Hi, I'd like you to take on a new scale model for our construction-machine collectors: a big mining bulldozer in 1:87, with a raised drive sprocket, a U-shaped blade and a three-shank ripper. Real machines of that class are 9 to 12 m long over blade and ripper. Our buyers keep models indoors on a shelf or a layout, but they do play with them. The tracks have to go round when the model is pushed along. The blade, the ripper and the boarding ladder must move by hand and stay where they're put. No motor, and nothing has to open.

From the table, the blade's cutting edge should lift at least 12 mm and the ripper tips at least 8 mm. One finger at the edge or the tips should do it, 5 N at most. The ladder goes from stowed along the fender to hanging down beside the track, clear of the table. It has to survive 10 N from a finger on the blade or a ripper tip, 4 N at the ladder's foot, and a 30 N push from a hand on top. People judge these by weight, so I want 180 to 260 g. In any pose it must fit our existing display case, 140 x 85 x 60 mm inside.

Plan on 20,000 a year at a factory cost of about 20 euros, packed. We're an ordinary model maker: moulding, zinc casting, machining, spraying, pad printing, stamping and hand assembly in house or close by. Outside suppliers do etched brass, resin, turned parts, wire forms, rubber, plating and standard fasteners. Use whatever makes sense.

---

**What the brief means at 1:87**

A machine of 9 to 12 m becomes 103 to 138 mm. I aim for about 124 mm, which leaves room in the 140 mm case when the ripper moves. Positions below are x forward from the rear idler, y to the left and z up from the table.

The load cases are 30 N on the hull, 10 N on blade or ripper tip, 4 N at the ladder's foot, and the weight of the raised blade. The last one runs all day, so it shapes the mechanism most.

**Four choices that set the layout**

| Question | Taken | Alternative | Why it loses |
|---|---|---|---|
| Where does the weight come from? | Zinc hull, undercarriage and attachments | All plastic | 180 g of zinc becomes under 30 g of ABS (density 6.7 against 1.05) |
| What holds a pose? | Friction between rod and barrel in the dummy cylinders | Tight arm pivots | The blade pulls each lift rod with an estimated 0.45 N, about 49 mm from the arm axis. A 1.6 mm pivot would need 2 x 0.45 x 49 / 2 / 0.8 = 28 N of friction at each pin |
| What are the tracks? | One moulded belt a side | Separate links | 41 links x 2 x 20,000 is 1.64 million links a year to join |
| How does the ripper move? | Frame, beam and pitch cylinders as a four-bar linkage | Beam fixed to the frame | The shanks would turn with the frame's full 35°. With the pitch rods closed they turn about 14° |

**Tracks that really go round**

Each belt runs round two idlers 46.8 mm apart and a sprocket 10.8 mm above their axes. It is a soft elastomer, 9 mm wide, with 41 shoes. Between shoes only a film hinge 0.45 mm thick remains. A continuous 0.65 mm shoe plate would be (0.65/0.45)³ = 3 times as stiff, before the links are counted.

The belt is about 2% short for its path, so stretch keeps it tight. Two rows of links, 2.5 mm apart, straddle the idlers' centre ribs and the sprocket's teeth. Every second gap of the 25 teeth takes a bush. A 2 mm axle joins the two sprockets.

The idler's rib has a radius of 6.75 mm and the fork is 7.4 mm deep, which leaves 0.65 mm for the belt's pull and the pin's play. The weight gives about 2.2 N x 0.6 = 1.3 N of floor grip. I estimate 0.75 N of resistance from hinges and pins.

**Cylinders that act as brakes**

A bright 1.3 mm rod slides in a soft polyethylene barrel. Two ribs along the bore stand 1.22 mm apart and pinch the rod by 0.08 mm. Air passes beside them. ABS is many times stiffer, so the same pinch would give a much higher drag that varies more with moulding scatter.

The ribs pinch over 3.5 mm in the lift barrels and over 1.75 mm in the pitch barrels, and then only guide, with 0.05 mm of play, so drag doesn't grow with the stroke. With 3.5 mm in the pitch barrels too, a new ripper would take an estimated 9 N at the tips to pitch, against the 5 N allowed. With the blade at its lower stop, 9.9 mm of lift rod is still in the bore. The shortest length of rod left in any bore is 3.5 mm, in the pitch barrels.

**Blade, ripper and ladder**

Blade, push arm and tilt brace are riveted into a stiff triangle on each side, which swings from 4° down to 11° up. The braces are moulded solid: the brief doesn't ask for blade tilt, and this saves a sliding pair. Closed lift cylinders stop the rise. Pegs on the track frames stop the fall.

The ripper's lift cylinders close at the top, and its frame meets the chassis at the bottom. Closed pitch cylinders limit the beam's pitch one way, heels on the frame the other.

The ladder's pin is tilted 22°, so the ladder hangs outside the push arm. Its foot ends 1.6 mm above the table. A lug in a recess of the hull stops it at both ends, and two ribs in its eye pinch the pin to hold it in between.

**Materials and processes at 20,000 a year**

| Pieces | Material | Process and what it asks |
|---|---|---|
| Chassis, body, track frames, arch, blade, guard, arms, ripper frame, beam, shanks | Zinc, sprayed yellow | Die casting; cored undersides, side slides for details, mostly 1° of draft |
| Hood top, cab, rails, hood handle, steps, ladder, braces, link, stacks, cleaners, beacons | Black ABS | Injection moulding; round bars lie in the parting or along a slide |
| Idlers, sprockets, platform; bottles; interior; driver | ABS in yellow, red, grey, olive | Injection moulding, coloured through |
| Glazing | Clear polystyrene | Moulded as one drafted cup |
| Cylinder barrels | LDPE | Moulded over a fluted core pin, and stripped off it where the ribs step back |
| Belts | TPE | Moulded in the shape in which they lie on the wheels |
| Rods | Stainless steel | Cut wire with a flattened, pierced eye; stays bright unpainted |
| Pins, rivets, axle | Cold-heading steel | Pins and rivets headed from wire; axle cut from it and knurled |

The cost aim decides several things here. Plastic is coloured through, so only metal is sprayed. One shouldered pin serves 13 pivots and one rivet serves 12 forks. Handrails are moulded, because soldered brass would add handwork to every model.

The shanks are separate from the beam, since their die opens sideways and the beam's opens front to back.

**Joints and bought parts**

The pin's 1.2 mm tip presses into a 1.15 mm hole until its 1.6 mm shoulder seats. The shoulder is 2.3 mm long and the hubs are 2.0 to 2.2 mm wide, so the depth of pressing can't jam a pivot.

Two bought ST2.2 x 6.5 screws hold the body from below. Its posts stand in cups on the chassis, which locate it.

**Order of assembly**

1. Build the ripper on the bench, where riveting tools reach both sides of each fork. Pin it and its barrels to the chassis.
2. Rivet the idlers into the track frames, and stake these to the chassis.
3. Pass the axle through, press on the sprockets, and stretch the belts over the wheels.
4. Screw on the body.
5. Build blade, arms, braces and lift cylinders on the bench. Lower the unit over the machine and press in its four pins from outside.
6. Pin on the ladder. Glue on the front fender rail, hood top with its fittings, interior, driver, cab, arch, beacons, bottles, platform, remaining rails and service steps.

**Check against the brief**

- **Scale length, 9 to 12 m:** met; 124 mm is 10.8 m.
- **Case, 140 x 85 x 60 mm:** met, narrowly in height; 124 x 73 x 53 mm on its tracks, and under 130 mm long in any pose. It stands highest with ripper and blade down: the tips reach 7.9 mm below the tracks, so it rests tilted on tips and blade, about 59 mm high. That leaves under 1 mm, to be measured on the first models.
- **Mass, 180 to 260 g:** met, 225 g.
- **Blade from the table to 12 mm:** met; the edge rises to over 15 mm.
- **Ripper from the table to 8 mm:** met; the tips rise to 10 or 11 mm, depending on pitch.
- **Ladder:** met; it swings 90° and clears the table by 1.6 mm.
- **Tracks turn when pushed:** to be tested; 1.3 N of grip against 0.75 N.
- **Poses hold:** to be tested; each lift rod should resist with 1.2 N or more against 0.45 N. The hold of the ripper and the ladder still has to be worked out.
- **At most 5 N by finger:** to be tested. With half the pinched length, the ripper's pitch should need about 9 / 2 = 4.5 N when new, falling to 4.3 / 2 = 2.2 N as the ribs relax. The blade should need about 3 N, and 4.8 N when new. The force to raise the ripper isn't known yet: its lift barrels pinch along the whole bore, so drag grows as they close. Above 5 N, their ribs must step back too. A trial must show this, and that the beam still keeps its pose once the pitch barrels' ribs relax, even while the ripper is raised and lowered.
- **30 N on top:** to be tested. If two of the four chassis stubs took it all, their 2 mm ends, staked through the track frames, would see 15 N x 2.6 mm / 0.79 mm³ = 49 MPa, low for zinc.
- **10 N on a ripper tip:** to be tested; 10 x 14.1 / 2.9 = 49 MPa at the shank's root from the front or rear, and 10 x 14.1 / 1.14 = 124 MPa from the side.
- **10 N on the blade:** to be tested; the lift rods should slip until the blade meets the table or, off the table, the arms meet their pegs.
- **4 N on the ladder:** missed if the foot is pushed outward; the side rails see 4 x 28 / 1.02 = 110 MPa at the top slot, against about 40 MPa for ABS, and must be thicker. Along the machine, to be tested; 4 x 32.2 / 2.75 = 47 N at the stop lug and about as much on the pin, or 47 / (1.6 x 2.2) = 13 MPa in the eye.
- **20 euros:** not costed; parts, tooling, handwork and packing must be added up before release. Coloured plastic, shared pins and rivets, moulded rails and solid braces serve it.

These weak spots remain:

- The handrails' posts yield at about 2 N, so the model should be lifted by its tracks and hull. This is open: the buyer must be asked whether it will do, or the posts made thicker.
- The cylinders' drag depends on core pins that have to be tuned at the try-out and gauged afterwards.
- The ripper's pitch range changes with its height.
- Some faces of the body, track frames and ripper beam, 8 to 12 mm deep, have no draft and need a well-polished die.
- The blade's wings go down to 0.54 mm, and the walls round the beacon sockets to 0.4 mm. The beacons stand highest, so a hand's 30 N on top presses on their sockets, with 30 / 4 = 7.5 N each if shared evenly, and a finger's 10 N can land on a wing. The load tests must cover both spots.

design.py (build123d, millimetres) builds the pieces and their assembly, and ends with product, the parts list, where each made piece names the folder of its shop programs. Part 1 of 2:

FILE: design.py
"""Die-cast model of a crawler dozer, 1:87. x is forward from the rear idler, y to the driver's left, z up."""
from math import asin, atan2, cos, degrees, dist, radians, sin, sqrt, tan

from build123d import *


DRAFT, SLIM_DRAFT, WALL = 1, 0.7, 1.3
BAR, RUNG = 1.2, 1.15
# Each fork has a semi-tubular rivet, which slips through both cheeks and is flared at its tail.
PIN_D, HEAD_D, HEAD_H, CLEVIS_W, HOLLOW_D, FLARE_D, FLARE_H = 1.2, 2.2, 0.45, 4.2, 0.8, 1.8, 0.25
# Each one-sided pivot has a pin whose knurled tip is pressed in until its shoulder seats; the shoulder sets the end play
SHOULDER_D, SHOULDER_L, TIP_L, PIN_HEAD_D, END_PLAY = 1.6, 2.3, 2.1, 2.4, 0.1
HUB_W = SHOULDER_L - 2 * END_PLAY
TIGHT, SLIP, FREE, LOOSE = 1.15, 1.25, 1.3, 1.4  # holes: for a pin's tip; for a rivet in a cheek, in an eye and in a wheel
PIVOT_FREE, PIVOT_LOOSE = 1.7, 1.8  # holes that turn on a shoulder, in metal and in plastic
PEG, BIG_PEG, PLAY = 1.1, 1.6, 0.2  # glued pegs, and the play in their holes
SOCKET, BIG_SOCKET = PEG + PLAY, BIG_PEG + PLAY
EYE_R, EYE_W, SLOT_W, ROD_SLOT_W = 1.6, 2, 2.2, 1.4

# Undercarriage; a pair is (x, z)
TRACK_Y, BELT_W, SHOES = 16.5, 9, 41
IDLER_R, LINK_H, SHOE_T, CLEAT_H, BUSH_D = 5.4, 1.2, 0.65, 0.45, 0.7
HINGE_T, HINGE_L = 0.45, 0.9  # the film hinge between each two links
STRETCH = 0.55  # the belts are 2% shorter than their way round the wheels, so the idlers' treads lie this far in them
AXLE_Z = IDLER_R + LINK_H + SHOE_T + CLEAT_H
IDLERS, SPROCKET, TEETH = [(0, AXLE_Z), (46.8, AXLE_Z)], (12, 18.5), 25
AXLE_D, AXLE_L = 2, 38  # knurled at both ends
FRAME_IN, FRAME_OUT, FORK_W, BOGIES_X = 12.7, 20.3, 5.3, [8.6 + 10.5 * k for k in range(4)]
FORK_DEPTH = 7.4  # the fork's floor stays clear of the idler's rib, which the belt draws toward it
FORK_IN, FORK_OUT = TRACK_Y - FORK_W / 2, TRACK_Y + FORK_W / 2
IDLER_PIN_L = FRAME_OUT - FRAME_IN
STUBS, STUB_D, STAKE_D, STAKE_H = [(17.4, 8.1), (34, 8.1)], 2, 3, 0.7

# Chassis and body
HULL_Y, TAIL_Y, BELLY_Z, NOSE_X, JOINT_Z = 9.4, 7.7, 5.6, 56.7, 22.5
REAR_X, TANK_X, HOOD_X, WALK_X, FENDER_Y = 2.5, 21.5, 28.6, 30.3, 19
FLOOR_Z, WALK_Z, DECK_Z, ROOF_Z = 27.8, 29.1, 36.3, 47.4
HOOD_Z, HOOD_SLOPE, DOOR_X = 36.8, 4.5, 39
SCREWS_X, SCREW_SEAT_Z, PILOT_D, SPIGOT_H = (18, 43), 21.1, 2, 1  # the pilot is that of an ST2.2 screw in cast zinc
STACK, CLEANER, BOTTLE, HANDLE = (43.4, 6.1), (35.6, 3), (-1.3, 15.2), (46.6, 7.2)  # each (x, y)
ARCH_X, ARCH_Y, ARCH_Z, BEACONS_X, BEACON_Y = 13.4, 11.5, 50.6, (11.7, 17.4), 9.3
CAB_X, CAB_Y, KERB_X, KERB_Y, KERB_T, KERB_Z = 9.3, 8.8, -0.5, 14, 1.2, 39.1
POSTS, POST_PITCH, TAB_W = 6, 4.6, 1.2  # each rear post has a tab in a notch of the kerb
RAIL_X, RAIL_POSTS, FRONT_RAIL_Y, SKIRT_T = 22.3, (0, 3.4, 6.8), 8.4, 1.7
RAIL_PEG, RAIL_PEG_Z = 1.4, 27.7  # the fender rails' pegs go through the skirt
GRAB_X, GRAB_Z, STEP_PEGS, STEP_Y = (18.1, 20.4), 33.4, [(51.2, 26), (54, 26)], 15.9
PLATFORM_PEGS, SEAT_PEG = [(5.5, -11), (5.5, 11)], (13, 0)
LADDER, LADDER_TILT, LADDER_L, LADDER_T, LADDER_STOP = (25.7, 21.1, 31.5), 22, 32.2, 1.6, 3.6

# Blade
ARM_PIVOT, ARM_EYE, HORN, BRACE_EYE, LINK = (13, 8.8), (67.1, 6), (44.4, 12), (65.6, 18.9), (60.2, 10.7)
ARM_Y, ARM_T, ARM_SPLAY, ARM_EYE_Y, BRACE_Y, HORN_SLOT_X = 22.9, 2.7, 4.3, 28.2, 25.7, 42.3
BLADE_DOWN, BLADE_UP, ARM_STOP, ARM_STOP_D = -4, 11, (38, 7.4), 2.4
EDGE_Z, BLADE_TOP, KNEE_Y, WING_Y, WING_SWEEP, GUARD_SWEEP, KEY_Y, STAY_Y = 2.8, 24.7, 20, 35.4, 23, 12, 14, 7
TRUNNION, LIFT_EYE, LIFT_Y, LIFT_OFFSET = (52, 32.1), (64.4, 6.4), 12, 5
LIFT_MOUTH, LIFT_BORE, CORE_TIP_D = 12, 22, 0.6

# Ripper
RIPPER_PIVOT, RAM_BASE, PITCH_BASE, RAM_Y = (4.5, 8.6), (3.5, 17.2), (1, 23.1), 9.7
RIPPER_ANGLE, RIPPER_UP, RIPPER_L, RIPPER_Y, RAM_LUG = 15, 20, 26.8, 11.8, (-20.6, 4.7)
BEAM_TILT, BEAM_BACK, BEAM_FRONT, TOWER, SHANKS_Y, SHANK_T = 25, -9.1, -3.8, (-0.2, 17.2), (-18.5, 0, 18.5), 1.4
RAM_L, RAM_BORE, PITCH_L, PITCH_BORE = 12.6, 9.9, 14.4, 11.7
HEEL_L, HEEL_TILT = 5.2, -6.3  # the frame's heels stop the beam at this angle to it

# The barrels are soft polyethylene. Two ribs along each bore pinch the rod, which slides at 1 to 5 N and keeps the pose;
# air passes beside them. In the long lift barrels they begin deeper. The ladder's eye pinches its pin likewise.
ROD_D, ROD_CHAMFER = 1.3, 0.15
PINCH, RIB_W, LIFT_RIBS_FROM = 0.08, 0.5, 7
GRIP_L, GUIDE_PLAY = 3.5, 0.05  # in the lift barrels the ribs pinch so far, in the pitch barrels half as far, and then only guide, which keeps the drag even

CUT, COMMON, APART = Mode.SUBTRACT, Mode.INTERSECT, Mode.PRIVATE
SIDES = (-1, 1)


def swung(point, angle, about=(0, 0)):
    """A point (x, z) turned about another; a positive angle lifts what lies ahead."""
    x, z, a = point[0] - about[0], point[1] - about[1], radians(angle)
    return about[0] + x * cos(a) - z * sin(a), about[1] + x * sin(a) + z * cos(a)


def on_ripper(point, lift=0):
    x, z = swung(point, -RIPPER_ANGLE - lift)
    return RIPPER_PIVOT[0] + x, RIPPER_PIVOT[1] + z


def lift_reach(angle):
    """From the trunnion to the rod's eye, along the barrel."""
    return sqrt(dist(TRUNNION, swung(LIFT_EYE, angle, ARM_PIVOT)) ** 2 - LIFT_OFFSET**2)


def ram_reach(angle):
    return dist(RAM_BASE, on_ripper(RAM_LUG, angle))


def pitch_reach(tilt):
    return dist(PITCH_BASE, pitch_eye(tilt))


def pitch_eye(tilt):
    return tuple(a + b for a, b in zip(BEAM_PIVOT, swung(TOWER, -tilt)))


def hood_z(x):
    return HOOD_Z - (x - HOOD_X) * tan(radians(HOOD_SLOPE))


def arm_y(x):
    return ARM_Y + (x - ARM_PIVOT[0]) * tan(radians(ARM_SPLAY))


def at(point, y):
    return point[0], y, point[1]


BEAM_PIVOT, RAM_EYE = on_ripper((-RIPPER_L, 0)), on_ripper(RAM_LUG)
PITCH_EYE = pitch_eye(BEAM_TILT)
LADDER_AXIS = (0, cos(radians(LADDER_TILT)), sin(radians(LADDER_TILT)))
# Each rod bottoms in its bore at the inner end of its stroke.
LIFT_ROD_L = round(lift_reach(BLADE_UP) - LIFT_MOUTH + LIFT_BORE, 1)
RAM_ROD_L = round(ram_reach(RIPPER_UP) - RAM_L + RAM_BORE, 1)
PITCH_ROD_L = round(pitch_reach(BEAM_TILT) - PITCH_L + PITCH_BORE, 1)


# ---- Features

def rect(u0, u1, v0, v1, r=0):
    return [(u0, v0, r), (u1, v0, r), (u1, v1, r), (u0, v1, r)]


def both(half, flip=1):
    """A symmetric outline from one half; flip is the coordinate that changes its sign."""
    return half + [tuple(-c if k == flip else c for k, c in enumerate(p)) for p in reversed(half)]


def sketch(shape, plane):
    """A circle (u, v, diameter), or a list of corners (u, v) and (u, v, radius)."""
    with BuildSketch(plane) as face:
        if isinstance(shape, tuple):
            with Locations(shape[:2]):
                Circle(shape[2] / 2)
        else:
            Polygon(*[p[:2] for p in shape], align=None)
            for u, v, *r in shape:
                if any(r):
                    fillet(face.vertices().sort_by_distance((u, v, 0))[0], r[0])
    return face.sketch


def pad(axis, shape, start, end, lean=0, r=0, mode=Mode.ADD):
    """Extrudes a sketch in (y, z), (x, z) or (x, y) along X, Y or Z; lean is the draft toward the end, r rounds the end."""
    plane = {"X": Plane.YZ.offset(start), "Y": Plane.XZ.offset(-start), "Z": Plane.XY.offset(start)}[axis]
    way = Vector([(end - start) * (axis == k) for k in "XYZ"])
    with BuildPart() as feature:
        extrude(sketch(shape, plane), way.length, dir=way.normalized())
        if lean:
            draft(feature.faces().filter_by(plane, reverse=True), Plane(plane.origin, z_dir=way), lean)
        if r:
            fillet(feature.faces().sort_by(Axis((0, 0, 0), way))[-1].edges(), r)
    return feature.part if mode == APART else add(feature.part, mode=mode)


def turned(profile, axis=Axis.Z, place=(0, 0, 0), mode=Mode.ADD):
    """Revolves an outline in (x, z) about Z or X."""
    with BuildPart() as feature:
        revolve(sketch(profile, Plane.XZ), axis)
    add(Pos(place) * feature.part, mode=mode)


def rail(*points, d=BAR, r=1):
    """A round bar through points, with bends of radius r."""
    with BuildPart() as feature:
        with BuildLine() as path:
            FilletPolyline(*points, radius=r) if len(points) > 2 else Line(*points)
        with BuildSketch(Plane(points[0], z_dir=Vector(points[1]) - Vector(points[0]))):
            Circle(d / 2)
        sweep(path=path.line)
    add(feature.part)


def across(profile, sweep_angle, reach=WING_Y, mode=Mode.ADD):
    """A blade section, straight between the knees and swept forward in the wings."""
    way = Vector(tan(radians(sweep_angle)), 1, 0) * (reach - KNEE_Y)
    with BuildPart() as feature:
        pad("Y", profile, 0, KNEE_Y)
        extrude(sketch(profile, Plane.XZ.offset(-KNEE_Y)), way.length, dir=way.normalized())
        mirror(about=Plane.XZ)
    return feature.part if mode == APART else add(feature.part, mode=mode)


def drill(holes):
    """Drilled holes (mouth, direction, diameter, depth), each with its drill's point."""
    for mouth, way, d, depth in holes:
        with BuildPart() as hole:
            turned([(0, -0.3), (d / 2, -0.3), (d / 2, depth), (0, depth + 0.3 * d)])
        add(Plane(mouth, z_dir=way).location * hole.part, mode=CUT)


def pair(point, y, d, depth, sides=SIDES):
    """A hole from each side, inward."""
    return [(at(point, s * y), (0, -s, 0), d, depth) for s in sides]


def pinched_bore(mouth, d, depth, ribs_from=0.4, bevel=0.35, grip=None):
    """A cored bore along the z of a plane, clear of a rod of diameter d but for two ribs on its x"""
    wide, narrow = (d + PLAY) / 2, (d - PINCH) / 2
    with BuildPart() as core:
        turned([(0, 0), (wide + bevel, 0), (wide, bevel), (wide, depth), (0, depth)])
        for s in SIDES:  # each rib begins with a ramp
            pad("Y", [(s * wide, ribs_from), (s * d, ribs_from), (s * d, depth), (0, depth), (0, ribs_from + 1.5)], -RIB_W / 2, RIB_W / 2, mode=CUT)
        pad("Z", (0, 0, 2 * narrow), 0, depth)
        if grip:  # the soft ribs strip off this ramp of the core pin
            end, guide = ribs_from + grip, (d + GUIDE_PLAY) / 2
            turned([(0, end), (narrow, end), (guide, end + 0.3), (guide, depth), (0, depth)])
    add(mouth.location * core.part, mode=CUT)


def hexagon(u, v, d, angle=0):
    """Corners of a hexagon that is d across them."""
    return [swung((u + d / 2, v), angle + 60 * k, (u, v)) for k in range(6)]


def eye(x, neck_to, d, width, hole):
    """The flat eye of a cylinder that lies along X."""
    pad("Y", (x, 0, d), -width / 2, width / 2)
    pad("Y", rect(x, neck_to, -1, 1), -width / 2, width / 2)
    pad("Y", (x, 0, hole), -width, width, mode=CUT)


# ---- Chassis and undercarriage

BOSS_Y, TRUNNION_Y = RAM_Y - SHOULDER_L / 2, LIFT_Y - SHOULDER_L / 2
CHASSIS_HOLES = [*pair(SPROCKET, 13.8, AXLE_D + PLAY, 6.5), *pair(RIPPER_PIVOT, TAIL_Y, TIGHT, 2.6),
                 *pair(RAM_BASE, BOSS_Y, TIGHT, 2.8), *pair(PITCH_BASE, BOSS_Y, TIGHT, 2.8)]


def chassis_room():
    with BuildPart() as room:
        pad("Z", both([(0, TAIL_Y - WALL, 0.9), (8.2, TAIL_Y - WALL, 0.5), (8.2, HULL_Y - WALL, 0.9), (NOSE_X - 1.5, HULL_Y - WALL, 1)]), FLOOR_Z, BELLY_Z + 1.4, DRAFT, 0.4)
        pad("Y", [(-1, 0), (40.4, 0), (60, 14.4), (60, 30), (-1, 30)], -HULL_Y, HULL_Y, mode=COMMON)
    return room.part


def make_chassis(holes=CHASSIS_HOLES, staked=True):
    with BuildPart() as chassis:
        pad("Y", [(6.8, BELLY_Z), (50, BELLY_Z, 3), (NOSE_X, 10.5, 2), (NOSE_X, 30), (6.8, 30)], 0, HULL_Y, DRAFT, 0.5)
        pad("Y", [(-3, 5.9, 0.8), (8, BELLY_Z + 0.1), (8, 30), (-1.4, 30), (-1.4, 16), (-3, 13.5, 2)], 0, TAIL_Y, DRAFT, 0.4)
        pad("Y", [(-5, FLOOR_Z), (HOOD_X - 0.1, FLOOR_Z), (HOOD_X - 0.1, JOINT_Z), (60, JOINT_Z), (60, 31), (-5, 31)], 0, 10, mode=CUT)
        pad("Y", (*SPROCKET, 9.4), HULL_Y - 1, 13.8, 2)  # final drive
        pad("Y", (*SPROCKET, 6.9), 13.8, HULL_Y + 0.3, 2, mode=CUT)
        pad("Y", (*SPROCKET, 4.3), HULL_Y, 13.8, 2)
        pad("Y", (*SPROCKET, AXLE_D - 0.2), 13.8, HULL_Y - 2, SLIM_DRAFT, mode=CUT)  # cored before it is drilled
        for base in (RAM_BASE, PITCH_BASE):
            pad("Y", (*base, 3), TAIL_Y - 0.5, BOSS_Y)
        pad("Y", rect(-2.2, 1, 6, RIPPER_PIVOT[1] - EYE_R), TAIL_Y - 0.6, 10)  # the ripper's lower stop
        pad("Y", (27, 17.1, 1.7), HULL_Y - 0.1, HULL_Y + 0.5, r=0.3)
        pad("Y", [(48.4, 11.5), (55.8, 11.5), (55.8, 22), (48.4, 22)], HULL_Y - 0.1, HULL_Y + 0.3)  # foot of the radiator guard
        for x in (10, 24, 28, 34, 38):  # belly ribs
            pad("Y", rect(x - 0.8, x + 0.8, BELLY_Z - 0.6, BELLY_Z + 0.5), 0, HULL_Y - 1, DRAFT)
        for stub in STUBS:  # staked over the track frame
            pad("Y", (*stub, 3.9), HULL_Y - 0.5, FRAME_OUT - 1.2, 1.5)
            pad("Y", (*stub, STUB_D), FRAME_OUT - 1.2, FRAME_OUT)
            pad("Y", (*stub, STAKE_D if staked else STUB_D), FRAME_OUT, FRAME_OUT + STAKE_H * (1 if staked else (STAKE_D / STUB_D) ** 2))
        mirror(about=Plane.XZ)
        turned([(0, 0), (-3.9, 0), (-3.9, 1.4), (-3.1, 1.4), (-3.1, 2.7, 0.6), (0, 2.9)], Axis.X, (0, 0, 17))  # transmission cover
        turned([(0, 0), (1.5, 0), (1.5, 4.5, 1.3), (0, 4.5)], place=(-1.6, 0, 18))
        add(chassis_room(), mode=CUT)
        for x in SCREWS_X:  # screw towers, whose cups locate the body's posts
            pad("Z", (x, 0, 7.4), BELLY_Z + 0.5, JOINT_Z + SPIGOT_H, DRAFT)
            pad("Z", (x, 0, 4.7), JOINT_Z, JOINT_Z + SPIGOT_H, -5, mode=CUT)
            pad("Z", (x, 0, 5.2), BELLY_Z - 1, SCREW_SEAT_Z, DRAFT, mode=CUT)
            pad("Z", (x, 0, 2.5), SCREW_SEAT_Z, JOINT_Z, mode=CUT)
        drill(holes)
    return chassis.part


def track_frame_holes(side):
    return [h for idler in IDLERS for h in pair(idler, FRAME_OUT, SLIP, 8, [side])] + pair(ARM_PIVOT, ARM_Y, TIGHT, 2.7, [side])


def make_track_frame(side, drilled=True):
    rear, front = FORK_DEPTH, IDLERS[1][0] - FORK_DEPTH
    cheek = [(7.5, 4.7), (5.5, 5.6), (1.6, 6.2), (-0.9, 5.2, 0.6), (-2.8, 7.7, 0.6), (0, 9.8), (0, 11.3, 0.4), (7.5, 11.3)]
    with BuildPart() as frame:
        pad("X", [(FRAME_IN, 4.85), (FORK_OUT, 4.7), (FRAME_OUT, 4.7), (FRAME_OUT, 11.3), (TRACK_Y, 11.4), (FRAME_IN, 11.3)], rear, front)
        for outline in (cheek, [(IDLERS[1][0] - p[0], *p[1:]) for p in cheek]):
            pad("Y", outline, FORK_OUT, FRAME_OUT)
            pad("Y", outline, FORK_IN, FRAME_IN)
        pad("Y", (4.1, 8.6, 2.2), FRAME_OUT, FRAME_OUT + 0.3, 30)
        # recoil housing with its collars and cover
        turned([(16.6, 0), (16.6, 3.2, 0.8), (32, 3.2), (32, 3.5), (35, 3.5), (35, 3.7), (36.2, 3.7), (36.2, 3), (front, 3), (front, 0)], Axis.X, (0, TRACK_Y, 9.5))
        for y in (-1.7, 1.7):
            pad("Y", [(16.9, 11), (17.6, 13.8), (25.6, 13.7), (26.2, 11)], TRACK_Y, TRACK_Y + y, r=0.4)
        pad("Z", (24.9, TRACK_Y, 1), 13, 14.7, r=0.3)
        pad("Y", (23.4, 10.2, 3.6), TRACK_Y, FRAME_OUT + 0.4, DRAFT, 0.6)
        for x in BOGIES_X:  # bogies of dummy rollers
            pad("Y", [(x - 3.6, 5.8), (x - 1, 3), (x - 1, 1.6, 0.65), (x + 1, 1.6, 0.65), (x + 1, 3), (x + 3.6, 5.8)], FORK_OUT, FRAME_OUT + 0.3)
            for roller in (x - 2.8, x + 2.8):
                pad("Y", (roller, 3.4, 3.6), FORK_OUT, 19.9, r=0.25)
                pad("Y", (roller, 3.3, 1.9), 19.7, FRAME_OUT + 0.1, r=0.3)
                if rear < roller < front:
                    pad("Y", [(roller - 1.2, 5.2), (roller - 1.2, 2.4, 1), (roller + 1.2, 2.4, 1), (roller + 1.2, 5.2)], FORK_OUT + 0.1, 13.6, DRAFT)
        pad("Y", rect(10.8, 15.4, 6.2, 11, 0.6), FRAME_OUT - 0.1, ARM_Y)  # trunnion
        pad("Y", (*ARM_STOP, ARM_STOP_D), FRAME_OUT - 0.1, arm_y(ARM_STOP[0]) + 1, 0.5)  # the blade's lower stop
        pad("Y", rect(rear + WALL, front - WALL, 5.9, 10.3, 0.6), FRAME_IN - 0.1, FRAME_OUT - 1.2, DRAFT, 0.3, CUT)
        for stub in STUBS:
            pad("Y", (*stub, STUB_D + PLAY), TRACK_Y, FRAME_OUT, mode=CUT)
        drill(track_frame_holes(1) if drilled else [])
    return frame.part if side > 0 else frame.part.mirror(Plane.XZ)


def make_idler():
    face, tread, rib = FORK_W / 2 - PLAY, IDLER_R + STRETCH, IDLER_R + STRETCH + LINK_H - BUSH_D / 2 - 0.05
    half = [(LOOSE / 2, face), (1.9, face), (2.1, 0.7), (3.5, 0.7), (3.7, 1.4), (4.3, 1.4), (4.4, face), (tread, face, 0.3), (tread, 1.1), (rib, 1.05, 0.15)]
    with BuildPart() as idler:
        turned(both(half))
    return idler.part


def make_sprocket():
    tip, face = IDLER_R + LINK_H + 0.15, 4.6
    tooth = [(tip - 1.1, -0.55), (tip, -0.2), (tip, 0.2), (tip - 1.1, 0.55)]
    with BuildPart() as sprocket:  # every second gap between its teeth takes a bush of the belt
        pad("Z", [swung(p, 360 * k / TEETH) for k in range(TEETH) for p in tooth], -1, 1)
        turned([(0, -2.5), (4.5, -2.5), (4.6, -1), (5, 1), (4.9, 1.6), (4.6, 1.6), (4.5, face - 0.5), (3.6, face - 0.5), (3.6, face), (0, face)])
        with PolarLocations(4.05, 28):  # ring of bolts
            add(pad("Z", (0, 0, 0.55), face - 0.6, face - 0.2, mode=APART))
        pad("Z", rect(-1.7, 1.7, -1.7, 1.7, 0.8), face, face + 0.25)
        with PolarLocations(2.3, 4, 45):
            add(pad("Z", (0, 0, 1.5), face, face + 0.25, mode=APART))
            add(pad("Z", (0, 0, 0.7), face, face + 0.45, mode=APART))
        pad("Z", (0, 0, 1.3), face + 0.25, face - 0.1, 25, mode=CUT)
        pad("Z", (0, 0, 6.6), -2.5, face - 1.4, DRAFT, mode=CUT)  # cored
        pad("Z", (0, 0, 4.2), face - 1.3, -2.5, DRAFT)
        pad("Z", (0, 0, AXLE_D - 0.03), -2.5, AXLE_L / 2 - TRACK_Y, mode=CUT)
    return sprocket.part


def make_axle():
    with BuildPart() as axle:
        Cylinder(AXLE_D / 2, AXLE_L)
        chamfer(axle.edges().filter_by(GeomType.CIRCLE), 0.15)
    return axle.part


def track_loop(r):
    with BuildSketch(Plane.XZ) as hull:
        Polygon(*IDLERS, SPROCKET, align=None)
        offset(amount=r)
    return hull.sketch

def make_belt():
    outer, half = IDLER_R + LINK_H + SHOE_T, BELT_W / 2
    # Each feature has x along the belt and z outward; a shoe has a cleat at one end and a lip at the other.
    cleat, lip = (pad("Y", both([(root, -0.3), (top, high)], 0), -half, half, mode=APART) for root, top, high in ((0.4, 0.25, CLEAT_H), (0.2, 0.1, 0.15)))
    gap = pad("Y", [(-HINGE_L / 2, -2.2), (HINGE_L / 2, -2.2), (HINGE_L / 2, -HINGE_T, 0.15), (-HINGE_L / 2, -HINGE_T, 0.15)], -half - 1, half + 1, mode=APART)
    with BuildPart() as link:
        with Locations((0.2, 0)), GridLocations(0.8, 3.4, 2, 2):  # shoe bolts
            add(pad("Z", (0, 0, 0.5), -0.3, 0.15, mode=APART))
        for s in SIDES:  # link pin
            pad("Y", (0, -SHOE_T - 0.55, 0.9), s * 2, s * 2.4)
        pad("Y", (0, -SHOE_T, BUSH_D), -1.5, 1.5)  # bush
    path = track_loop(outer).wire()
    way = 1 if (path @ 0 - track_loop(1).center()).cross(path % 0).Y > 0 else -1
    meshed = path.param_at_point(at(swung((SPROCKET[0] + outer, SPROCKET[1]), 6.5 * 360 / TEETH, SPROCKET), 0))

    def each_shoe(feature, share):
        places = [(meshed + (k + share) / SHOES) % 1 for k in range(SHOES)]
        return [Plane(path @ t, x_dir=path % t, z_dir=(path % t).cross(Vector(0, way, 0))).location * feature for t in places]

    # Only the film hinges bend, so the belt is as limp as a chain and runs round, though it is moulded as it lies
    with BuildPart() as belt:
        extrude(track_loop(outer), half, both=True)
        extrude(track_loop(outer - SHOE_T), half, both=True, mode=CUT)
        for y in (-2.15, 1.25):  # the two rows of links straddle the wheels' rims
            extrude(Pos(0, y, 0) * track_loop(outer - 0.1).cut(track_loop(IDLER_R)), 0.9, dir=(0, 1, 0))
        add(each_shoe(gap, 0.5), mode=CUT)
        add(each_shoe(link.part, 0) + each_shoe(cleat, -0.27) + each_shoe(lip, 0.33))
    return belt.part


# ---- Body

BODY_HOLES = [*pair(TRUNNION, TRUNNION_Y, TIGHT, 3.2), (LADDER, tuple(-c for c in LADDER_AXIS), TIGHT, 2.8),
              *[((RAIL_X + u, -FENDER_Y, RAIL_PEG_Z), (0, 1, 0), RAIL_PEG + PLAY / 2, SKIRT_T + 0.1) for u in RAIL_POSTS],
              *[((WALK_X, FRONT_RAIL_Y + u, RAIL_PEG_Z), (-1, 0, 0), RAIL_PEG + PLAY / 2, SKIRT_T + 0.1) for u in RAIL_POSTS[1:]],
              *[((x, 0.7 - FENDER_Y, GRAB_Z), (0, 1, 0), SOCKET, 2) for x in GRAB_X]]


def rail_notch(extra=0):
    """The cast seat of the front rail's inner peg, where the hood is in a drill's way"""
    r = RAIL_PEG / 2 + PLAY / 4 + extra
    return pad("X", rect(FRONT_RAIL_Y - r, FRONT_RAIL_Y + r, RAIL_PEG_Z - r, 30), WALK_X, WALK_X - SKIRT_T, mode=APART)


def under_hood(drop=0):
    """The side outline of all that lies so far under the hood's top."""
    return [(20, 0), (60, 0), (60, hood_z(60) - drop), (20, hood_z(20) - drop)]


def body_room():
    with BuildPart() as hood:
        pad("Z", both([(WALK_X + 0.2, 5), (DOOR_X + 0.2, HULL_Y - WALL), (NOSE_X - 1.6, HULL_Y - WALL, 0.6)]), JOINT_Z, 40, DRAFT)
        pad("Y", under_hood(WALL), -10, 10, mode=COMMON)
    with BuildPart() as room:
        pad("Z", both([(8.3, 5.8, 0.5), (REAR_X + WALL, 5.8, 0.6), (REAR_X + WALL, 17, 0.6), (TANK_X - WALL, 17, 0.6)]), FLOOR_Z, DECK_Z - WALL, DRAFT, 0.4)
        pad("X", both([(17.5, 20), (17.5, 33.2), (14.6, DECK_Z - 1)], 0), 0, 30, mode=COMMON)
        add(hood.part)
    return room.part


def make_body(holes=BODY_HOLES):
    lx, ly, lz = LADDER
    facet = Plane((DOOR_X, HULL_Y - 0.13, 30), x_dir=(DOOR_X - HOOD_X, HULL_Y - 6, 0), z_dir=(6 - HULL_Y, DOOR_X - HOOD_X, 0.19))
    slope = lambda dz, depth=0: (ly - depth - dz * tan(radians(LADDER_TILT)), lz + dz)
    with BuildPart() as bearing:  # of the ladder; the ends of its recess are the two stops
        pad("X", [(17.8, lz - 3), slope(-3), slope(3), (17.9, lz + 3)], lx - 5, lx + 5)
        pad("Z", rect(lx - 4.55, lx + 4.55, 17, 24), lz - 3, lz + 4, DRAFT, mode=COMMON)
        pad("X", [slope(1.25, 1.2), slope(1.25, -1), slope(4, -1), slope(4, 1.2)], lx - LADDER_STOP, lx + LADDER_STOP, mode=CUT)
    with BuildPart() as notch:  # in the tank's back
        pad("Z", rect(0, 8, -2, 4.5), DECK_Z + 0.1, FLOOR_Z, DRAFT)
        pad("Y", [(REAR_X - 0.1, WALK_Z), (7, DECK_Z + 0.1), (REAR_X - 0.1, DECK_Z + 0.1)], -3, 5, mode=COMMON)
    with BuildPart() as body:
        # the left half: hood and radiator guard
        pad("Z", both([(HOOD_X, 6), (DOOR_X, HULL_Y), (NOSE_X, HULL_Y, 1.2)]), JOINT_Z, 40, DRAFT)
        pad("Y", under_hood(), -10, 10, mode=COMMON)
        split(bisect_by=Plane.XZ, keep=Keep.BOTTOM)
        extrude(sketch([(-0.6, -4.8), (-8.4, -4.2), (-8.4, -0.3), (-0.6, 5)], facet), 0.2, (0, 1, 0), both=True, mode=CUT)  # screen
        pad("Z", rect(HOOD_X, DOOR_X + 0.5, 0, HULL_Y), JOINT_Z, JOINT_Z + 1.1)
        pad("Y", rect(DOOR_X + 0.4, 46, JOINT_Z + 0.4, 34.9, 0.3), HULL_Y - 0.5, HULL_Y + 0.1)  # engine door
        for x0, z in ((40.2, 33), (41.6, 28)):
            pad("Y", rect(x0, 45.6, z - 0.45, z + 0.45, 0.4), HULL_Y, HULL_Y + 0.9)
        pad("Y", rect(39.9, 41.7, 23.7, 25.1), HULL_Y, HULL_Y + 0.4)  # latch
        pad("Y", rect(40.4, 41.2, 24.1, 24.7), HULL_Y + 0.2, HULL_Y + 0.4, mode=CUT)
        pad("Y", rect(40.2, 41.6, 33.9, 34.6), HULL_Y, HULL_Y + 0.3)  # hinge
        pad("Y", (*TRUNNION, 3), HULL_Y - 0.5, TRUNNION_Y)
        pad("Y", rect(50.6, 55.4, 24.2, 25.2, 0.3), HULL_Y - 0.5, STEP_Y - 0.2, DRAFT)  # bracket of the service step
        for y in (1.2, 3.6, 6):  # grille bars
            pad("Z", rect(NOSE_X - 0.8, NOSE_X + 0.4, y - 0.6, y + 0.6), JOINT_Z, 33.5, DRAFT)
        # fender, tank and walkway
        pad("Z", rect(REAR_X, TANK_X, -2, FENDER_Y), WALK_Z, DECK_Z, DRAFT)
        pad("X", [(15.6, DECK_Z + 0.1), (FENDER_Y + 0.1, 34.2), (20, 40)], 0, 25, mode=CUT)
        add(notch.part, mode=CUT)
        pad("Z", [(-1.3, 0), (-1.3, TAIL_Y - 0.2), (1.9, TAIL_Y - 0.2), (1.9, 12.3), (-3.6, 12.3, 0.5), (-3.6, 17.4, 0.5), (REAR_X, 17.4),
                  (REAR_X, FENDER_Y), (WALK_X, FENDER_Y), (WALK_X, 0)], FLOOR_Z, WALK_Z)
        pad("Y", [(REAR_X, 25.7), (7.7, FLOOR_Z), (17.3, FLOOR_Z), (23.1, 25.6), (WALK_X, 25.6), (WALK_X, 28), (REAR_X, 28)], FENDER_Y - SKIRT_T, FENDER_Y)
        pad("X", [(0, JOINT_Z), (HULL_Y, JOINT_Z), (HULL_Y, 25.6), (FENDER_Y, 25.6), (FENDER_Y, 28), (0, 28)], HOOD_X, WALK_X)
        pad("Y", [(HOOD_X, FLOOR_Z), (HOOD_X + 0.3, JOINT_Z), (HOOD_X - 1, JOINT_Z)], 0, FENDER_Y - SKIRT_T, mode=CUT)
        pad("Z", rect(-3, REAR_X, 12.9, 16.8), FLOOR_Z, 26.8, 5)
        for x, y in (STACK, BOTTLE, (ARCH_X, ARCH_Y - 1)):  # sockets
            pad("Z", (x, y, BIG_SOCKET), 26 if x < 0 else 33, 40, mode=CUT)
        for peg in STEP_PEGS:
            pad("Y", (*peg, SOCKET), 7, HULL_Y + 0.1, mode=CUT)
        split(bisect_by=Plane.XZ, keep=Keep.BOTTOM)
        mirror(about=Plane.XZ)
        # right: oil tank with its filler cap
        pad("Z", rect(15, 22, 0.8 - FENDER_Y, -20), 37, WALK_Z, DRAFT, mode=CUT)
        pad("Z", rect(14.8, 15.2, -15, -20), DECK_Z - 0.3, 37, mode=CUT)
        turned([(0, 0), (1.3, 0), (1.2, 0.7), (0.6, 0.8), (0.55, 1.6, 0.4), (0, 1.6)], place=(19.2, -14.3, DECK_Z - 0.1))
        for x, y in hexagon(19.2, -14.3, 1.9):
            pad("Z", (x, y, 0.45), DECK_Z + 0.5, DECK_Z + 0.9)
        pad("Y", rect(WALK_X - 0.3, WALK_X + 1.7, FLOOR_Z - 0.2, WALK_Z), -6, -FENDER_Y, SLIM_DRAFT)  # nose of the walkway
        # left: guard plate and bearing of the ladder
        pad("Z", rect(-4.2, REAR_X + 0.5, FENDER_Y - 1.1, FENDER_Y), FLOOR_Z, 35.9, DRAFT)
        add(bearing.part)
        add(rail_notch(), mode=CUT)
        add(body_room(), mode=CUT)
        for x, y in (*PLATFORM_PEGS, SEAT_PEG, (50, 0)):
            pad("Z", (x, y, SOCKET), 32, 40, mode=CUT)
        for x, top in zip(SCREWS_X, (DECK_Z, hood_z(SCREWS_X[1]))):  # screw posts
            pad("Z", (x, 0, 4.9), top - 0.8, JOINT_Z, DRAFT)
            pad("Z", (x, 0, PILOT_D), JOINT_Z, JOINT_Z + 6, 0.5, mode=CUT)
            pad("Z", (x, 0, PILOT_D + 0.4), JOINT_Z, JOINT_Z + 0.4, 30, mode=CUT)
        pad("Z", rect(SCREWS_X[0] + 1.3, TANK_X - 0.5, -1.9, 1.9), DECK_Z - 0.8, FLOOR_Z, DRAFT)
        drill(holes)
    return body.part


CLEANER_Z, STACK_Z, HANDLE_W = 38, 37.5, 3


def make_hood_top():
    slope = Pos(HOOD_X, 0, HOOD_Z) * Rot(0, HOOD_SLOPE, 0)
    with BuildPart() as plate:
        pad("Z", both([(0.2, 5.7, 1), (10.5, 9.1), (25, 9.1, 1.5)]), 0, 1.3, 10, 0.6)
        pad("Z", rect(18.5, 23.8, -5.5, 5.5, 1), 1, 1.7, r=0.3)
    with BuildPart() as top:
        add(slope * plate.part)
        for s in SIDES:
            pad("Z", (CLEANER[0], s * CLEANER[1], 4.6), hood_z(CLEANER[0]) + 0.6, CLEANER_Z)
            pad("Z", (CLEANER[0], s * CLEANER[1], 2), CLEANER_Z, CLEANER_Z + 1.6)
            pad("Z", (STACK[0], s * STACK[1], 3.6), hood_z(STACK[0]) + 0.6, STACK_Z, r=0.3)
            pad("Z", (STACK[0], s * STACK[1], BIG_SOCKET), 33, 40, mode=CUT)
        pad("Z", (50, 0, PEG), hood_z(50) + 0.5, hood_z(50) - 1.2)
        for x in (0, HANDLE_W):
            pad("Z", (HANDLE[0] + x, HANDLE[1], BAR + PLAY), 33, 40, mode=CUT)
    return top.part


STACK_D, STACK_KNEE, STACK_REACH, STACK_RISE = 2.6, 9.3, 2.3, 25


def make_stack():
    way = Vector(at(swung((1, 0), STACK_RISE), 0))
    mitre = Plane((0, 0, STACK_KNEE), z_dir=way + Vector(0, 0, 1))
    with BuildPart() as spout:
        extrude(sketch((0, 0, STACK_D), Plane((0, 0, STACK_KNEE), z_dir=way)), 4, both=True)
        split(bisect_by=mitre)
        split(bisect_by=Plane.YZ.offset(STACK_REACH), keep=Keep.BOTTOM)
        pad("X", (0, STACK_KNEE + STACK_REACH * way.Z / way.X, 1.4), STACK_REACH, STACK_REACH - 0.6, 10, mode=CUT)  # mouth
    with BuildPart() as stack:
        pad("Z", (0, 0, STACK_D), 0, STACK_KNEE + 2)
        split(bisect_by=mitre, keep=Keep.BOTTOM)
        add(spout.part)
        pad("Z", (0, 0, BIG_PEG), 0, -2.9)
    return stack.part


def make_air_cleaner():
    with BuildPart() as cleaner:
        turned([(1 + PLAY / 2, 0), (2.1, 0), (2.15, 2.3), (2.9, 2.3), (2.9, 2.6), (2.6, 2.8), (2.55, 3.1), (2.2, 3.5, 0.8), (0, 3.7), (0, 2.2), (1 + PLAY / 2, 2.2)])
    return cleaner.part


def make_hood_handle():
    with BuildPart() as handle:
        rail((0, 0, 0), (0, 0, 2.6), (HANDLE_W, 0, 2.6), (HANDLE_W, 0, 0), r=0.8)
    return handle.part


def cab_plan(inset):
    return both([(CAB_X + inset, CAB_Y - inset, 0.4), (TANK_X + 0.3 - inset * 0.4, CAB_Y - inset), (HOOD_X - 0.2 - inset, 3.8 - inset * 0.5)])


def cab_room():
    return pad("Z", cab_plan(1), WALK_Z, ROOF_Z - 1, 0.5, mode=APART)


def make_cab():
    sill, head = 37.9, 44.7
    with BuildPart() as cab:
        pad("Z", cab_plan(0), WALK_Z, ROOF_Z, r=0.35)
        pad("Z", rect(CAB_X - 1, TANK_X + 0.1, -10, 10), WALK_Z, DECK_Z, mode=CUT)
        pad("Z", both([(22.2, 8.6), (HOOD_X + 0.5, 4, 0.6)]), ROOF_Z - 1.3, ROOF_Z - 0.3)  # visor
        pad("Z", rect(21.6, 23.5, -5.6, 5.6, 0.4), ROOF_Z - 0.5, 51.2, DRAFT, 0.3)  # light bar
        for s in SIDES:
            pad("Y", rect(10.2, 21, 45.8, 46.8), s * (CAB_Y - 0.2), s * (CAB_Y + 0.2))  # gutter
            pad("Y", (20.9, 45.4, 1.1), s * (CAB_Y - 0.2), s * (CAB_Y + 0.8), r=0.3)
            pad("Y", rect(10.9, 20.4, sill, head, 0.7), s * 7, s * 10, mode=CUT)
            pad("X", rect(s * 4.4, s * 7.5, sill, head + 0.6, 0.5), 21.3, 30, mode=CUT)  # door window
        pad("X", rect(-2.6, 2.6, sill, head + 0.6, 0.5), 26, 30, mode=CUT)
        pad("X", rect(-7, 7, sill + 0.6, head, 0.7), CAB_X - 1, CAB_X + 2, mode=CUT)
        add(cab_room(), mode=CUT)
    return cab.part


def make_glazing():
    with BuildPart() as glazing:
        pad("Z", cab_plan(1.2), DECK_Z + PLAY, ROOF_Z - 1, 0.5)
        pad("Z", cab_plan(2.1), DECK_Z + PLAY, ROOF_Z - 1.9, 0.5, mode=CUT)
    return glazing.part


SEAT_Z = 38.4


def make_interior():
    with BuildPart() as interior:
        pad("Z", cab_plan(2.25), DECK_Z, DECK_Z + 1)
        pad("Z", rect(14.6, 19.4, -2.6, 2.6, 0.5), DECK_Z + 1, SEAT_Z)
        pad("Z", rect(14.5, 16.1, -2.7, 2.7, 0.5), DECK_Z + 1, 44, DRAFT, 0.4)
        pad("Z", rect(23.2, 25, -1.6, 1.6, 0.5), DECK_Z + 1, 43.5, DRAFT, 0.4)
        for s in SIDES:
            pad("Z", rect(15.5, 21, s * 3.9, s * 5.7, 0.4), DECK_Z + 1, 40.2, DRAFT, 0.3)
        pad("Z", (*SEAT_PEG, PEG), DECK_Z, DECK_Z - 1.2)
    return interior.part


def make_driver():
    with BuildPart() as driver:
        pad("Y", [(0, 0), (3.4, 0), (4.4, -1), (6, -1), (4.6, 1.5, 0.8), (2.3, 1.6), (2.2, 4.2, 0.9), (0, 4.2, 0.9)], 0, 1.5, r=0.4)
        pad("Y", [(0.4, 3.9, 0.4), (0.6, 1.2, 0.5), (4, 0.5, 0.3), (4, 1.4, 0.3), (1.8, 2.1), (1.7, 3.9, 0.4)], 1, 2.2)
        mirror(about=Plane.XZ)
        turned([(0, 3.8), (0.6, 3.8), (0.6, 4.4), (1.05, 4.8), (1.05, 5.5), (1.3, 5.5), (1.1, 6.7, 0.8), (0, 6.7)], place=(1.3, 0, 0))
    return driver.part


def make_arch():
    leg = ARCH_Y - 2.2
    gate = both([(leg, DECK_Z - 1), (leg, ROOF_Z + 0.8, 0.3)], 0)
    with BuildPart() as arch:
        for x in (9, 20):
            pad("X", rect(-ARCH_Y, ARCH_Y, DECK_Z - 1, ARCH_Z + 1), ARCH_X, x, DRAFT)
        for x in (9, 20):
            pad("X", gate, x, ARCH_X, DRAFT, mode=CUT)
        pad("Y", [(11.3, DECK_Z), (15.4, DECK_Z), (15.5, 47, 1), (19, 48.1, 0.5), (19, ARCH_Z, 0.5), (10.1, ARCH_Z, 0.5), (10.1, 48.4, 0.5), (11.3, 47, 1)], -13, 13, mode=COMMON)
        for s in SIDES:
            pad("Z", rect(10.4, 16.4, s * (leg + 0.05), s * (ARCH_Y + 0.8)), DECK_Z, 37.7, r=0.3)
            pad("Z", (ARCH_X, s * (ARCH_Y - 1), BIG_PEG), DECK_Z, DECK_Z - 1.3)
            for bolt in (*[(ARCH_X, z) for z in (39.4, 41.6, 43.8, 49.3)], (17, 49.3)):  # bolt heads
                pad("Y", (*bolt, 0.9), s * (ARCH_Y - 0.2), s * (ARCH_Y + 0.35), r=0.25)
            pad("X", (s * 8, 49.5, 0.9), 10.3, 9.8, r=0.25)
            for x in BEACONS_X:
                pad("Z", (x, s * BEACON_Y, 2.5), ARCH_Z - 0.1, ARCH_Z + 0.6, 15)
                pad("Z", (x, s * BEACON_Y, SOCKET), ARCH_Z + 0.6, ARCH_Z - 1, mode=CUT)
    return arch.part


def make_beacon():
    with BuildPart() as beacon:
        turned([(0, -1.4), (PEG / 2, -1.4), (PEG / 2, 0), (0.8, 0), (0.7, 1.9, 0.6), (0, 1.9)])
    return beacon.part


def kerb_y(x):
    """The platform's sides open toward the front, which is its rail's draft."""
    return KERB_Y + (x - KERB_X) * tan(radians(SLIM_DRAFT))


def make_platform():
    side = lambda x: kerb_y(x) - PLAY / 2  # room for glue inside the rail's posts
    inner = KERB_Y - KERB_T - PLAY / 2
    with BuildPart() as platform:
        pad("Z", [(KERB_X, -side(KERB_X)), (7, -side(7)), (7, inner), (20.5, inner), (20.5, side(20.5)), (KERB_X, side(KERB_X))], DECK_Z, KERB_Z)
        pad("Z", rect(KERB_X + KERB_T, 8, -inner, inner), DECK_Z + KERB_T, 40, mode=CUT)
        with GridLocations(0, POST_PITCH, 1, POSTS):
            add(pad("X", rect(-(TAB_W + PLAY) / 2, (TAB_W + PLAY) / 2, DECK_Z + KERB_T, 40), KERB_X, KERB_X + KERB_T, mode=APART), mode=CUT)
        for peg in PLATFORM_PEGS:
            pad("Z", (*peg, PEG), DECK_Z, DECK_Z - 1.2)
    return platform.part


def make_platform_rail():
    top, x = 48.3, KERB_X - BAR / 2
    post = both([(0.9, DECK_Z), (0.9, 39.8), (0.55, 40.3), (0.55, top)], 0)
    with BuildPart() as guard:
        for z in (top, 43.6):
            rail((6.6, -kerb_y(6.6) - 0.15, z), (x, -KERB_Y - 0.15, z), (x, KERB_Y + 0.15, z), (19.8, kerb_y(19.8) + 0.15, z), d=BAR + 0.05)
        with GridLocations(0, POST_PITCH, 1, POSTS):
            add(pad("X", post, KERB_X, KERB_X - BAR + 0.05, mode=APART))
            add(pad("X", rect(-TAB_W / 2, TAB_W / 2, DECK_Z + KERB_T, KERB_Z), KERB_X, KERB_X + KERB_T, mode=APART))
        for u, s in ((2.2, -1), (6, -1), (2.2, 1), (7.5, 1), (13.4, 1), (19.2, 1)):  # these stand on the deck
            add(Pos(u, s * kerb_y(u)) * Rot(0, 0, s * SLIM_DRAFT) * pad("Y", post, 0, s * RUNG, mode=APART))
    return guard.part


def make_fender_rail():
    top, end, y = 39.5, 8.7, -0.65
    with BuildPart() as guard:
        rail((0, y, 29.5), (0, y, top), (end, y, top), (end, 2.2, top))
        rail((0, y, 34.5), (end, y, 34.5), (end, 2.2, 34.5), d=RUNG - 0.03)
        pad("Y", rect(0, 7.4, 28.7, 29.9), -0.05, -1.25)
        for u in RAIL_POSTS:
            pad("Y", rect(u - 0.9, u + 0.9, 26.8, 30), 0, -1.5, r=0.2)
            pad("Y", (u, RAIL_PEG_Z, RAIL_PEG), 0, SKIRT_T, r=0.2)
        for u in RAIL_POSTS[1:]:
            rail((u, y, 29.5), (u, y, top), d=RUNG)
    return guard.part


def make_grab_rail():
    top, y, tank = 40.4, -FENDER_Y - 0.1, 0.72 - FENDER_Y
    with BuildPart() as grab:
        rail((13.7, y, DECK_Z + 0.5), (13.7, y, top), (GRAB_X[1], y, top), (GRAB_X[1], y, GRAB_Z), r=1.4)
        rail((GRAB_X[0], y, top), (GRAB_X[0], y, GRAB_Z), d=RUNG)
        for x in GRAB_X:
            pad("Y", (x, GRAB_Z, 1.6), tank - 0.03, y - 0.75, r=0.4)
            pad("Y", (x, GRAB_Z, PEG), y, tank + 1.8)
        pad("Y", rect(13, 14.4, DECK_Z, DECK_Z + 1.2), y - 0.7, y + 3.8)
    return grab.part


def make_service_step(side):
    with BuildPart() as step:
        pad("Y", rect(50, 55.4, 25.3, 26.7), STEP_Y, HULL_Y, DRAFT)
        pad("Y", rect(49.8, 55.9, 25.3, 27.5), STEP_Y - 0.7, STEP_Y + 0.8, r=0.2)
        pad("Y", [(46, 26.8, 0.6), (44.8, 21.7, 0.6), (48.8, 21.7, 0.6), (50.2, 26.8)], STEP_Y - 0.65, STEP_Y + 0.65)
        pad("Y", [(46.8, 25.2, 0.3), (46.3, 22.9, 0.3), (47.9, 22.9, 0.3), (48.5, 25.2, 0.3)], STEP_Y - 1, STEP_Y + 1, mode=CUT)
        rail((51.3, STEP_Y, 27), (51.9, STEP_Y, 37), (55.9, STEP_Y, 37), (55.2, STEP_Y, 27), r=0.8)
        rail((51.6, STEP_Y, 31.7), (55.5, STEP_Y, 31.7), d=RUNG)
        for peg in STEP_PEGS:
            pad("Y", (*peg, PEG), HULL_Y, HULL_Y - 1.2)
    return step.part if side > 0 else step.part.mirror(Plane.XZ)


def make_bottle():
    with BuildPart() as bottle:
        turned([(0, -1.6), (BIG_PEG / 2, -1.6), (BIG_PEG / 2, 0), (2, 0), (2, 0.6), (1.85, 0.7), (1.85, 3.9), (2, 4), (2, 4.6), (1.8, 4.7), (1.8, 5.7, 0.8), (0.7, 5.8), (0.7, 6.2), (0, 6.2)])
        turned([(0, 0.3), (0.65, 0.3), (0.65, 4.8), (0.5, 5), (0.5, 7.1, 0.35), (0, 7.1)], place=(0, 1.95, 0))  # gas cartridge
    return bottle.part

def make_ladder():
    hub = SHOULDER_L - END_PLAY
    with BuildPart() as ladder:
        pad("Y", rect(-LADDER_L, 0, -2.5, 2.5), 0, LADDER_T)
        pad("Y", rect(-3.5, 3.9, -2.5, 3.9, 0.6), 0, LADDER_T)
        for k in range(7):
            x = 1.2 - LADDER_L + 4 * k
            pad("Y", rect(x, x + 2.8, -1.3, 1.3, 0.3), 0, LADDER_T, mode=CUT)
        for x in (-21, -12):
            rail((x, LADDER_T / 2, 2), (x, LADDER_T / 2, 4.2), (x + 7, LADDER_T / 2, 4.2), (x + 7, LADDER_T / 2, 2), d=RUNG)
        pad("Y", rect(1.9, LADDER_STOP, 1.9, LADDER_STOP, 0.2), 0, -0.9)  # stop lug
        pad("Y", (0, 0, 4.4), LADDER_T, hub, 10)
        pinched_bore(Plane((0, hub, 0), x_dir=(0, 0, 1), z_dir=(0, -1, 0)), SHOULDER_D, hub, ribs_from=0.15, bevel=0.1)
    return ladder.part


# ---- Blade

BEHIND_BOARD = [(55, EDGE_Z), (55, BLADE_TOP), (71.5, BLADE_TOP), (69.2, 12.1, 15), (78.9, EDGE_Z)]
BLADE_HOLES = [*pair(ARM_EYE, ARM_EYE_Y + CLEVIS_W / 2, SLIP, 4.6), *pair(BRACE_EYE, BRACE_Y + CLEVIS_W / 2, SLIP, 4.6), *pair(LIFT_EYE, LIFT_Y + CLEVIS_W / 2, SLIP, 4.6)]


def clevis(outline, y, gap, to_x):
    """A forked lug on the blade's back."""
    with BuildPart() as lug:
        pad("Y", outline, y - 3, y + 3)
        pad("X", rect(y - CLEVIS_W / 2 - 0.05, y + CLEVIS_W / 2 + 0.05, 0, 30), 71, 60, SLIM_DRAFT, mode=COMMON)
    add(lug.part)
    pad("X", rect(y - gap / 2 - 0.06, y + gap / 2 + 0.06, outline[0][1] - 1, outline[0][1] + 4.4), 62, to_x, SLIM_DRAFT, mode=CUT)


SIDE_PLATE = [(60, WING_Y - 0.4), (79, WING_Y - 0.4), (95, WING_Y), (95, 50), (60, 50)]  # its inner face, from above


def end_bit(profile):
    """The corner of the cutting edge, which runs forward and outward."""
    with BuildPart() as bit:
        extrude(sketch(profile, Plane.XZ.offset(-28)), 10, dir=swung((1, 0), 58.5))
    return bit.part


def make_blade(holes=BLADE_HOLES):
    with BuildPart() as box:  # what the back may fill
        pad("Y", [(67.2, 23.2, 0.5), (71, BLADE_TOP), (95, BLADE_TOP), (95, 2), (76, 2.7), (70, 4.1, 0.6)], -32, 32)
        pad("Z", both([(66, 30.6), (95, 32)]), 0, 30, mode=COMMON)
        pad("Y", [(72.6, BLADE_TOP), (95, BLADE_TOP), (95, 2), (77, 2.7), (74.4, 5), (73.1, 16)], -WING_Y, WING_Y)
    with BuildPart() as pockets:
        for y0, y1, z0, z1 in [*[(31.2, 35, z, z + 2.9) for z in (9.6, 15, 20.8)], (24, 29.6, 12.9, 16), (24, 29.6, 8.7, 11.8),
                               *[(y, y + 6.8, *z) for y in (0.6, 8.5, 16.4) for z in ((8.7, 11.8), (12.9, 16.6))], (0.6, 23, 18.6, 20.4),
                               *[(y, y + 3.4, 0, 4.9) for y in (0.5, 5, 14.6, 19.1, 31.2)]]:
            pad("X", rect(y0, y1, z0, z1, 0.5), 66, 88, DRAFT)
        across(BEHIND_BOARD, WING_SWEEP, mode=COMMON)
    with BuildPart() as plate:  # side plate and its wear plates
        pad("Y", [(76.1, 4.6, 0.6), (80, 3.4), (85.3, 3.1), (85.3, 6.2), (86.6, 7.3, 0.3), (78.3, 28.6, 1), (75.6, 29.4, 1), (74.1, 24.2, 2), (74.4, 15.9, 6)], WING_Y - 1, WING_Y + 0.8)
        pad("Z", SIDE_PLATE, 0, 30, mode=COMMON)
        pad("Y", [(75.6, 12.3), (80.1, 20.3), (81, 20.7), (86.1, 7.6), (84.8, 6.3), (84.8, 3.4), (76.7, 5.1)], WING_Y + 0.7, WING_Y + 1)
        pad("Y", [(77, 7.5), (83.4, 8.7), (84.6, 6.1), (84.6, 3.7), (77.2, 5.2)], WING_Y + 0.9, WING_Y + 1.25)
    with BuildPart() as blade:
        across([(55, EDGE_Z + 0.4), (55, BLADE_TOP - 0.25), (72.4, BLADE_TOP), (73.3, BLADE_TOP), (70.9, 12.5, 14), (80.5, EDGE_Z + 0.5), (80.5, EDGE_Z), (79.7, EDGE_Z)], WING_SWEEP)
        add(box.part, mode=COMMON)
        add(pockets.part, mode=CUT)
        add(plate.part)
        add(end_bit([(78.9, 6.6), (84.6, EDGE_Z + 0.6), (84.6, EDGE_Z), (82.6, EDGE_Z)]))
        for y in (4.5, 12.5, 19.5):  # pads under the top beam
            pad("X", rect(y - 2.3, y + 2.3, 16.9, 18.3), 68.5, 66.9, r=0.3)
        pad("Y", [(69, 16.7), (65.7, 17, 0.6), (65.7, 20.6, 1.2), (68, 21)], 0, 0.55)  # lifting lug
        clevis([(70.6, 4.3), (65.4, 4.4, 1.5), (65.4, 7.7, 1.5), (70.6, 8.2)], ARM_EYE_Y, SLOT_W, ARM_EYE[0] + EYE_R + 0.2)
        clevis([(70.6, 4.6), (62.8, 4.8, 1.5), (62.8, 8, 1.5), (70.6, 8.4)], LIFT_Y, ROD_SLOT_W, LIFT_EYE[0] + 2.6)
        clevis([(68.6, 16.6), (63.9, 17.1, 1.4), (63.9, 21), (62.6, 21), (62.6, 21.8, 0.4), (68, 22.5)], BRACE_Y, SLOT_W, 71)
        pad("X", rect(KEY_Y - 1 - PLAY / 2, KEY_Y + 1 + PLAY / 2, 22.3, 26), 60, 70.7, mode=CUT)  # seat of the guard's key
        split(bisect_by=Plane.XZ, keep=Keep.BOTTOM)
        mirror(about=Plane.XZ)
        add(pad("X", (STAY_Y, LINK[1], 3.2), 74, 68.5, DRAFT, mode=APART) & across(BEHIND_BOARD, WING_SWEEP, mode=APART))  # socket of the cross link
        pad("X", (STAY_Y, LINK[1], BIG_SOCKET), 68.5, 70.7, mode=CUT)
        drill(holes)
    return blade.part


GUARD_FOOT = [(67.6, BLADE_TOP - 1.5 * 3.4 / 3.8), (71, BLADE_TOP)]
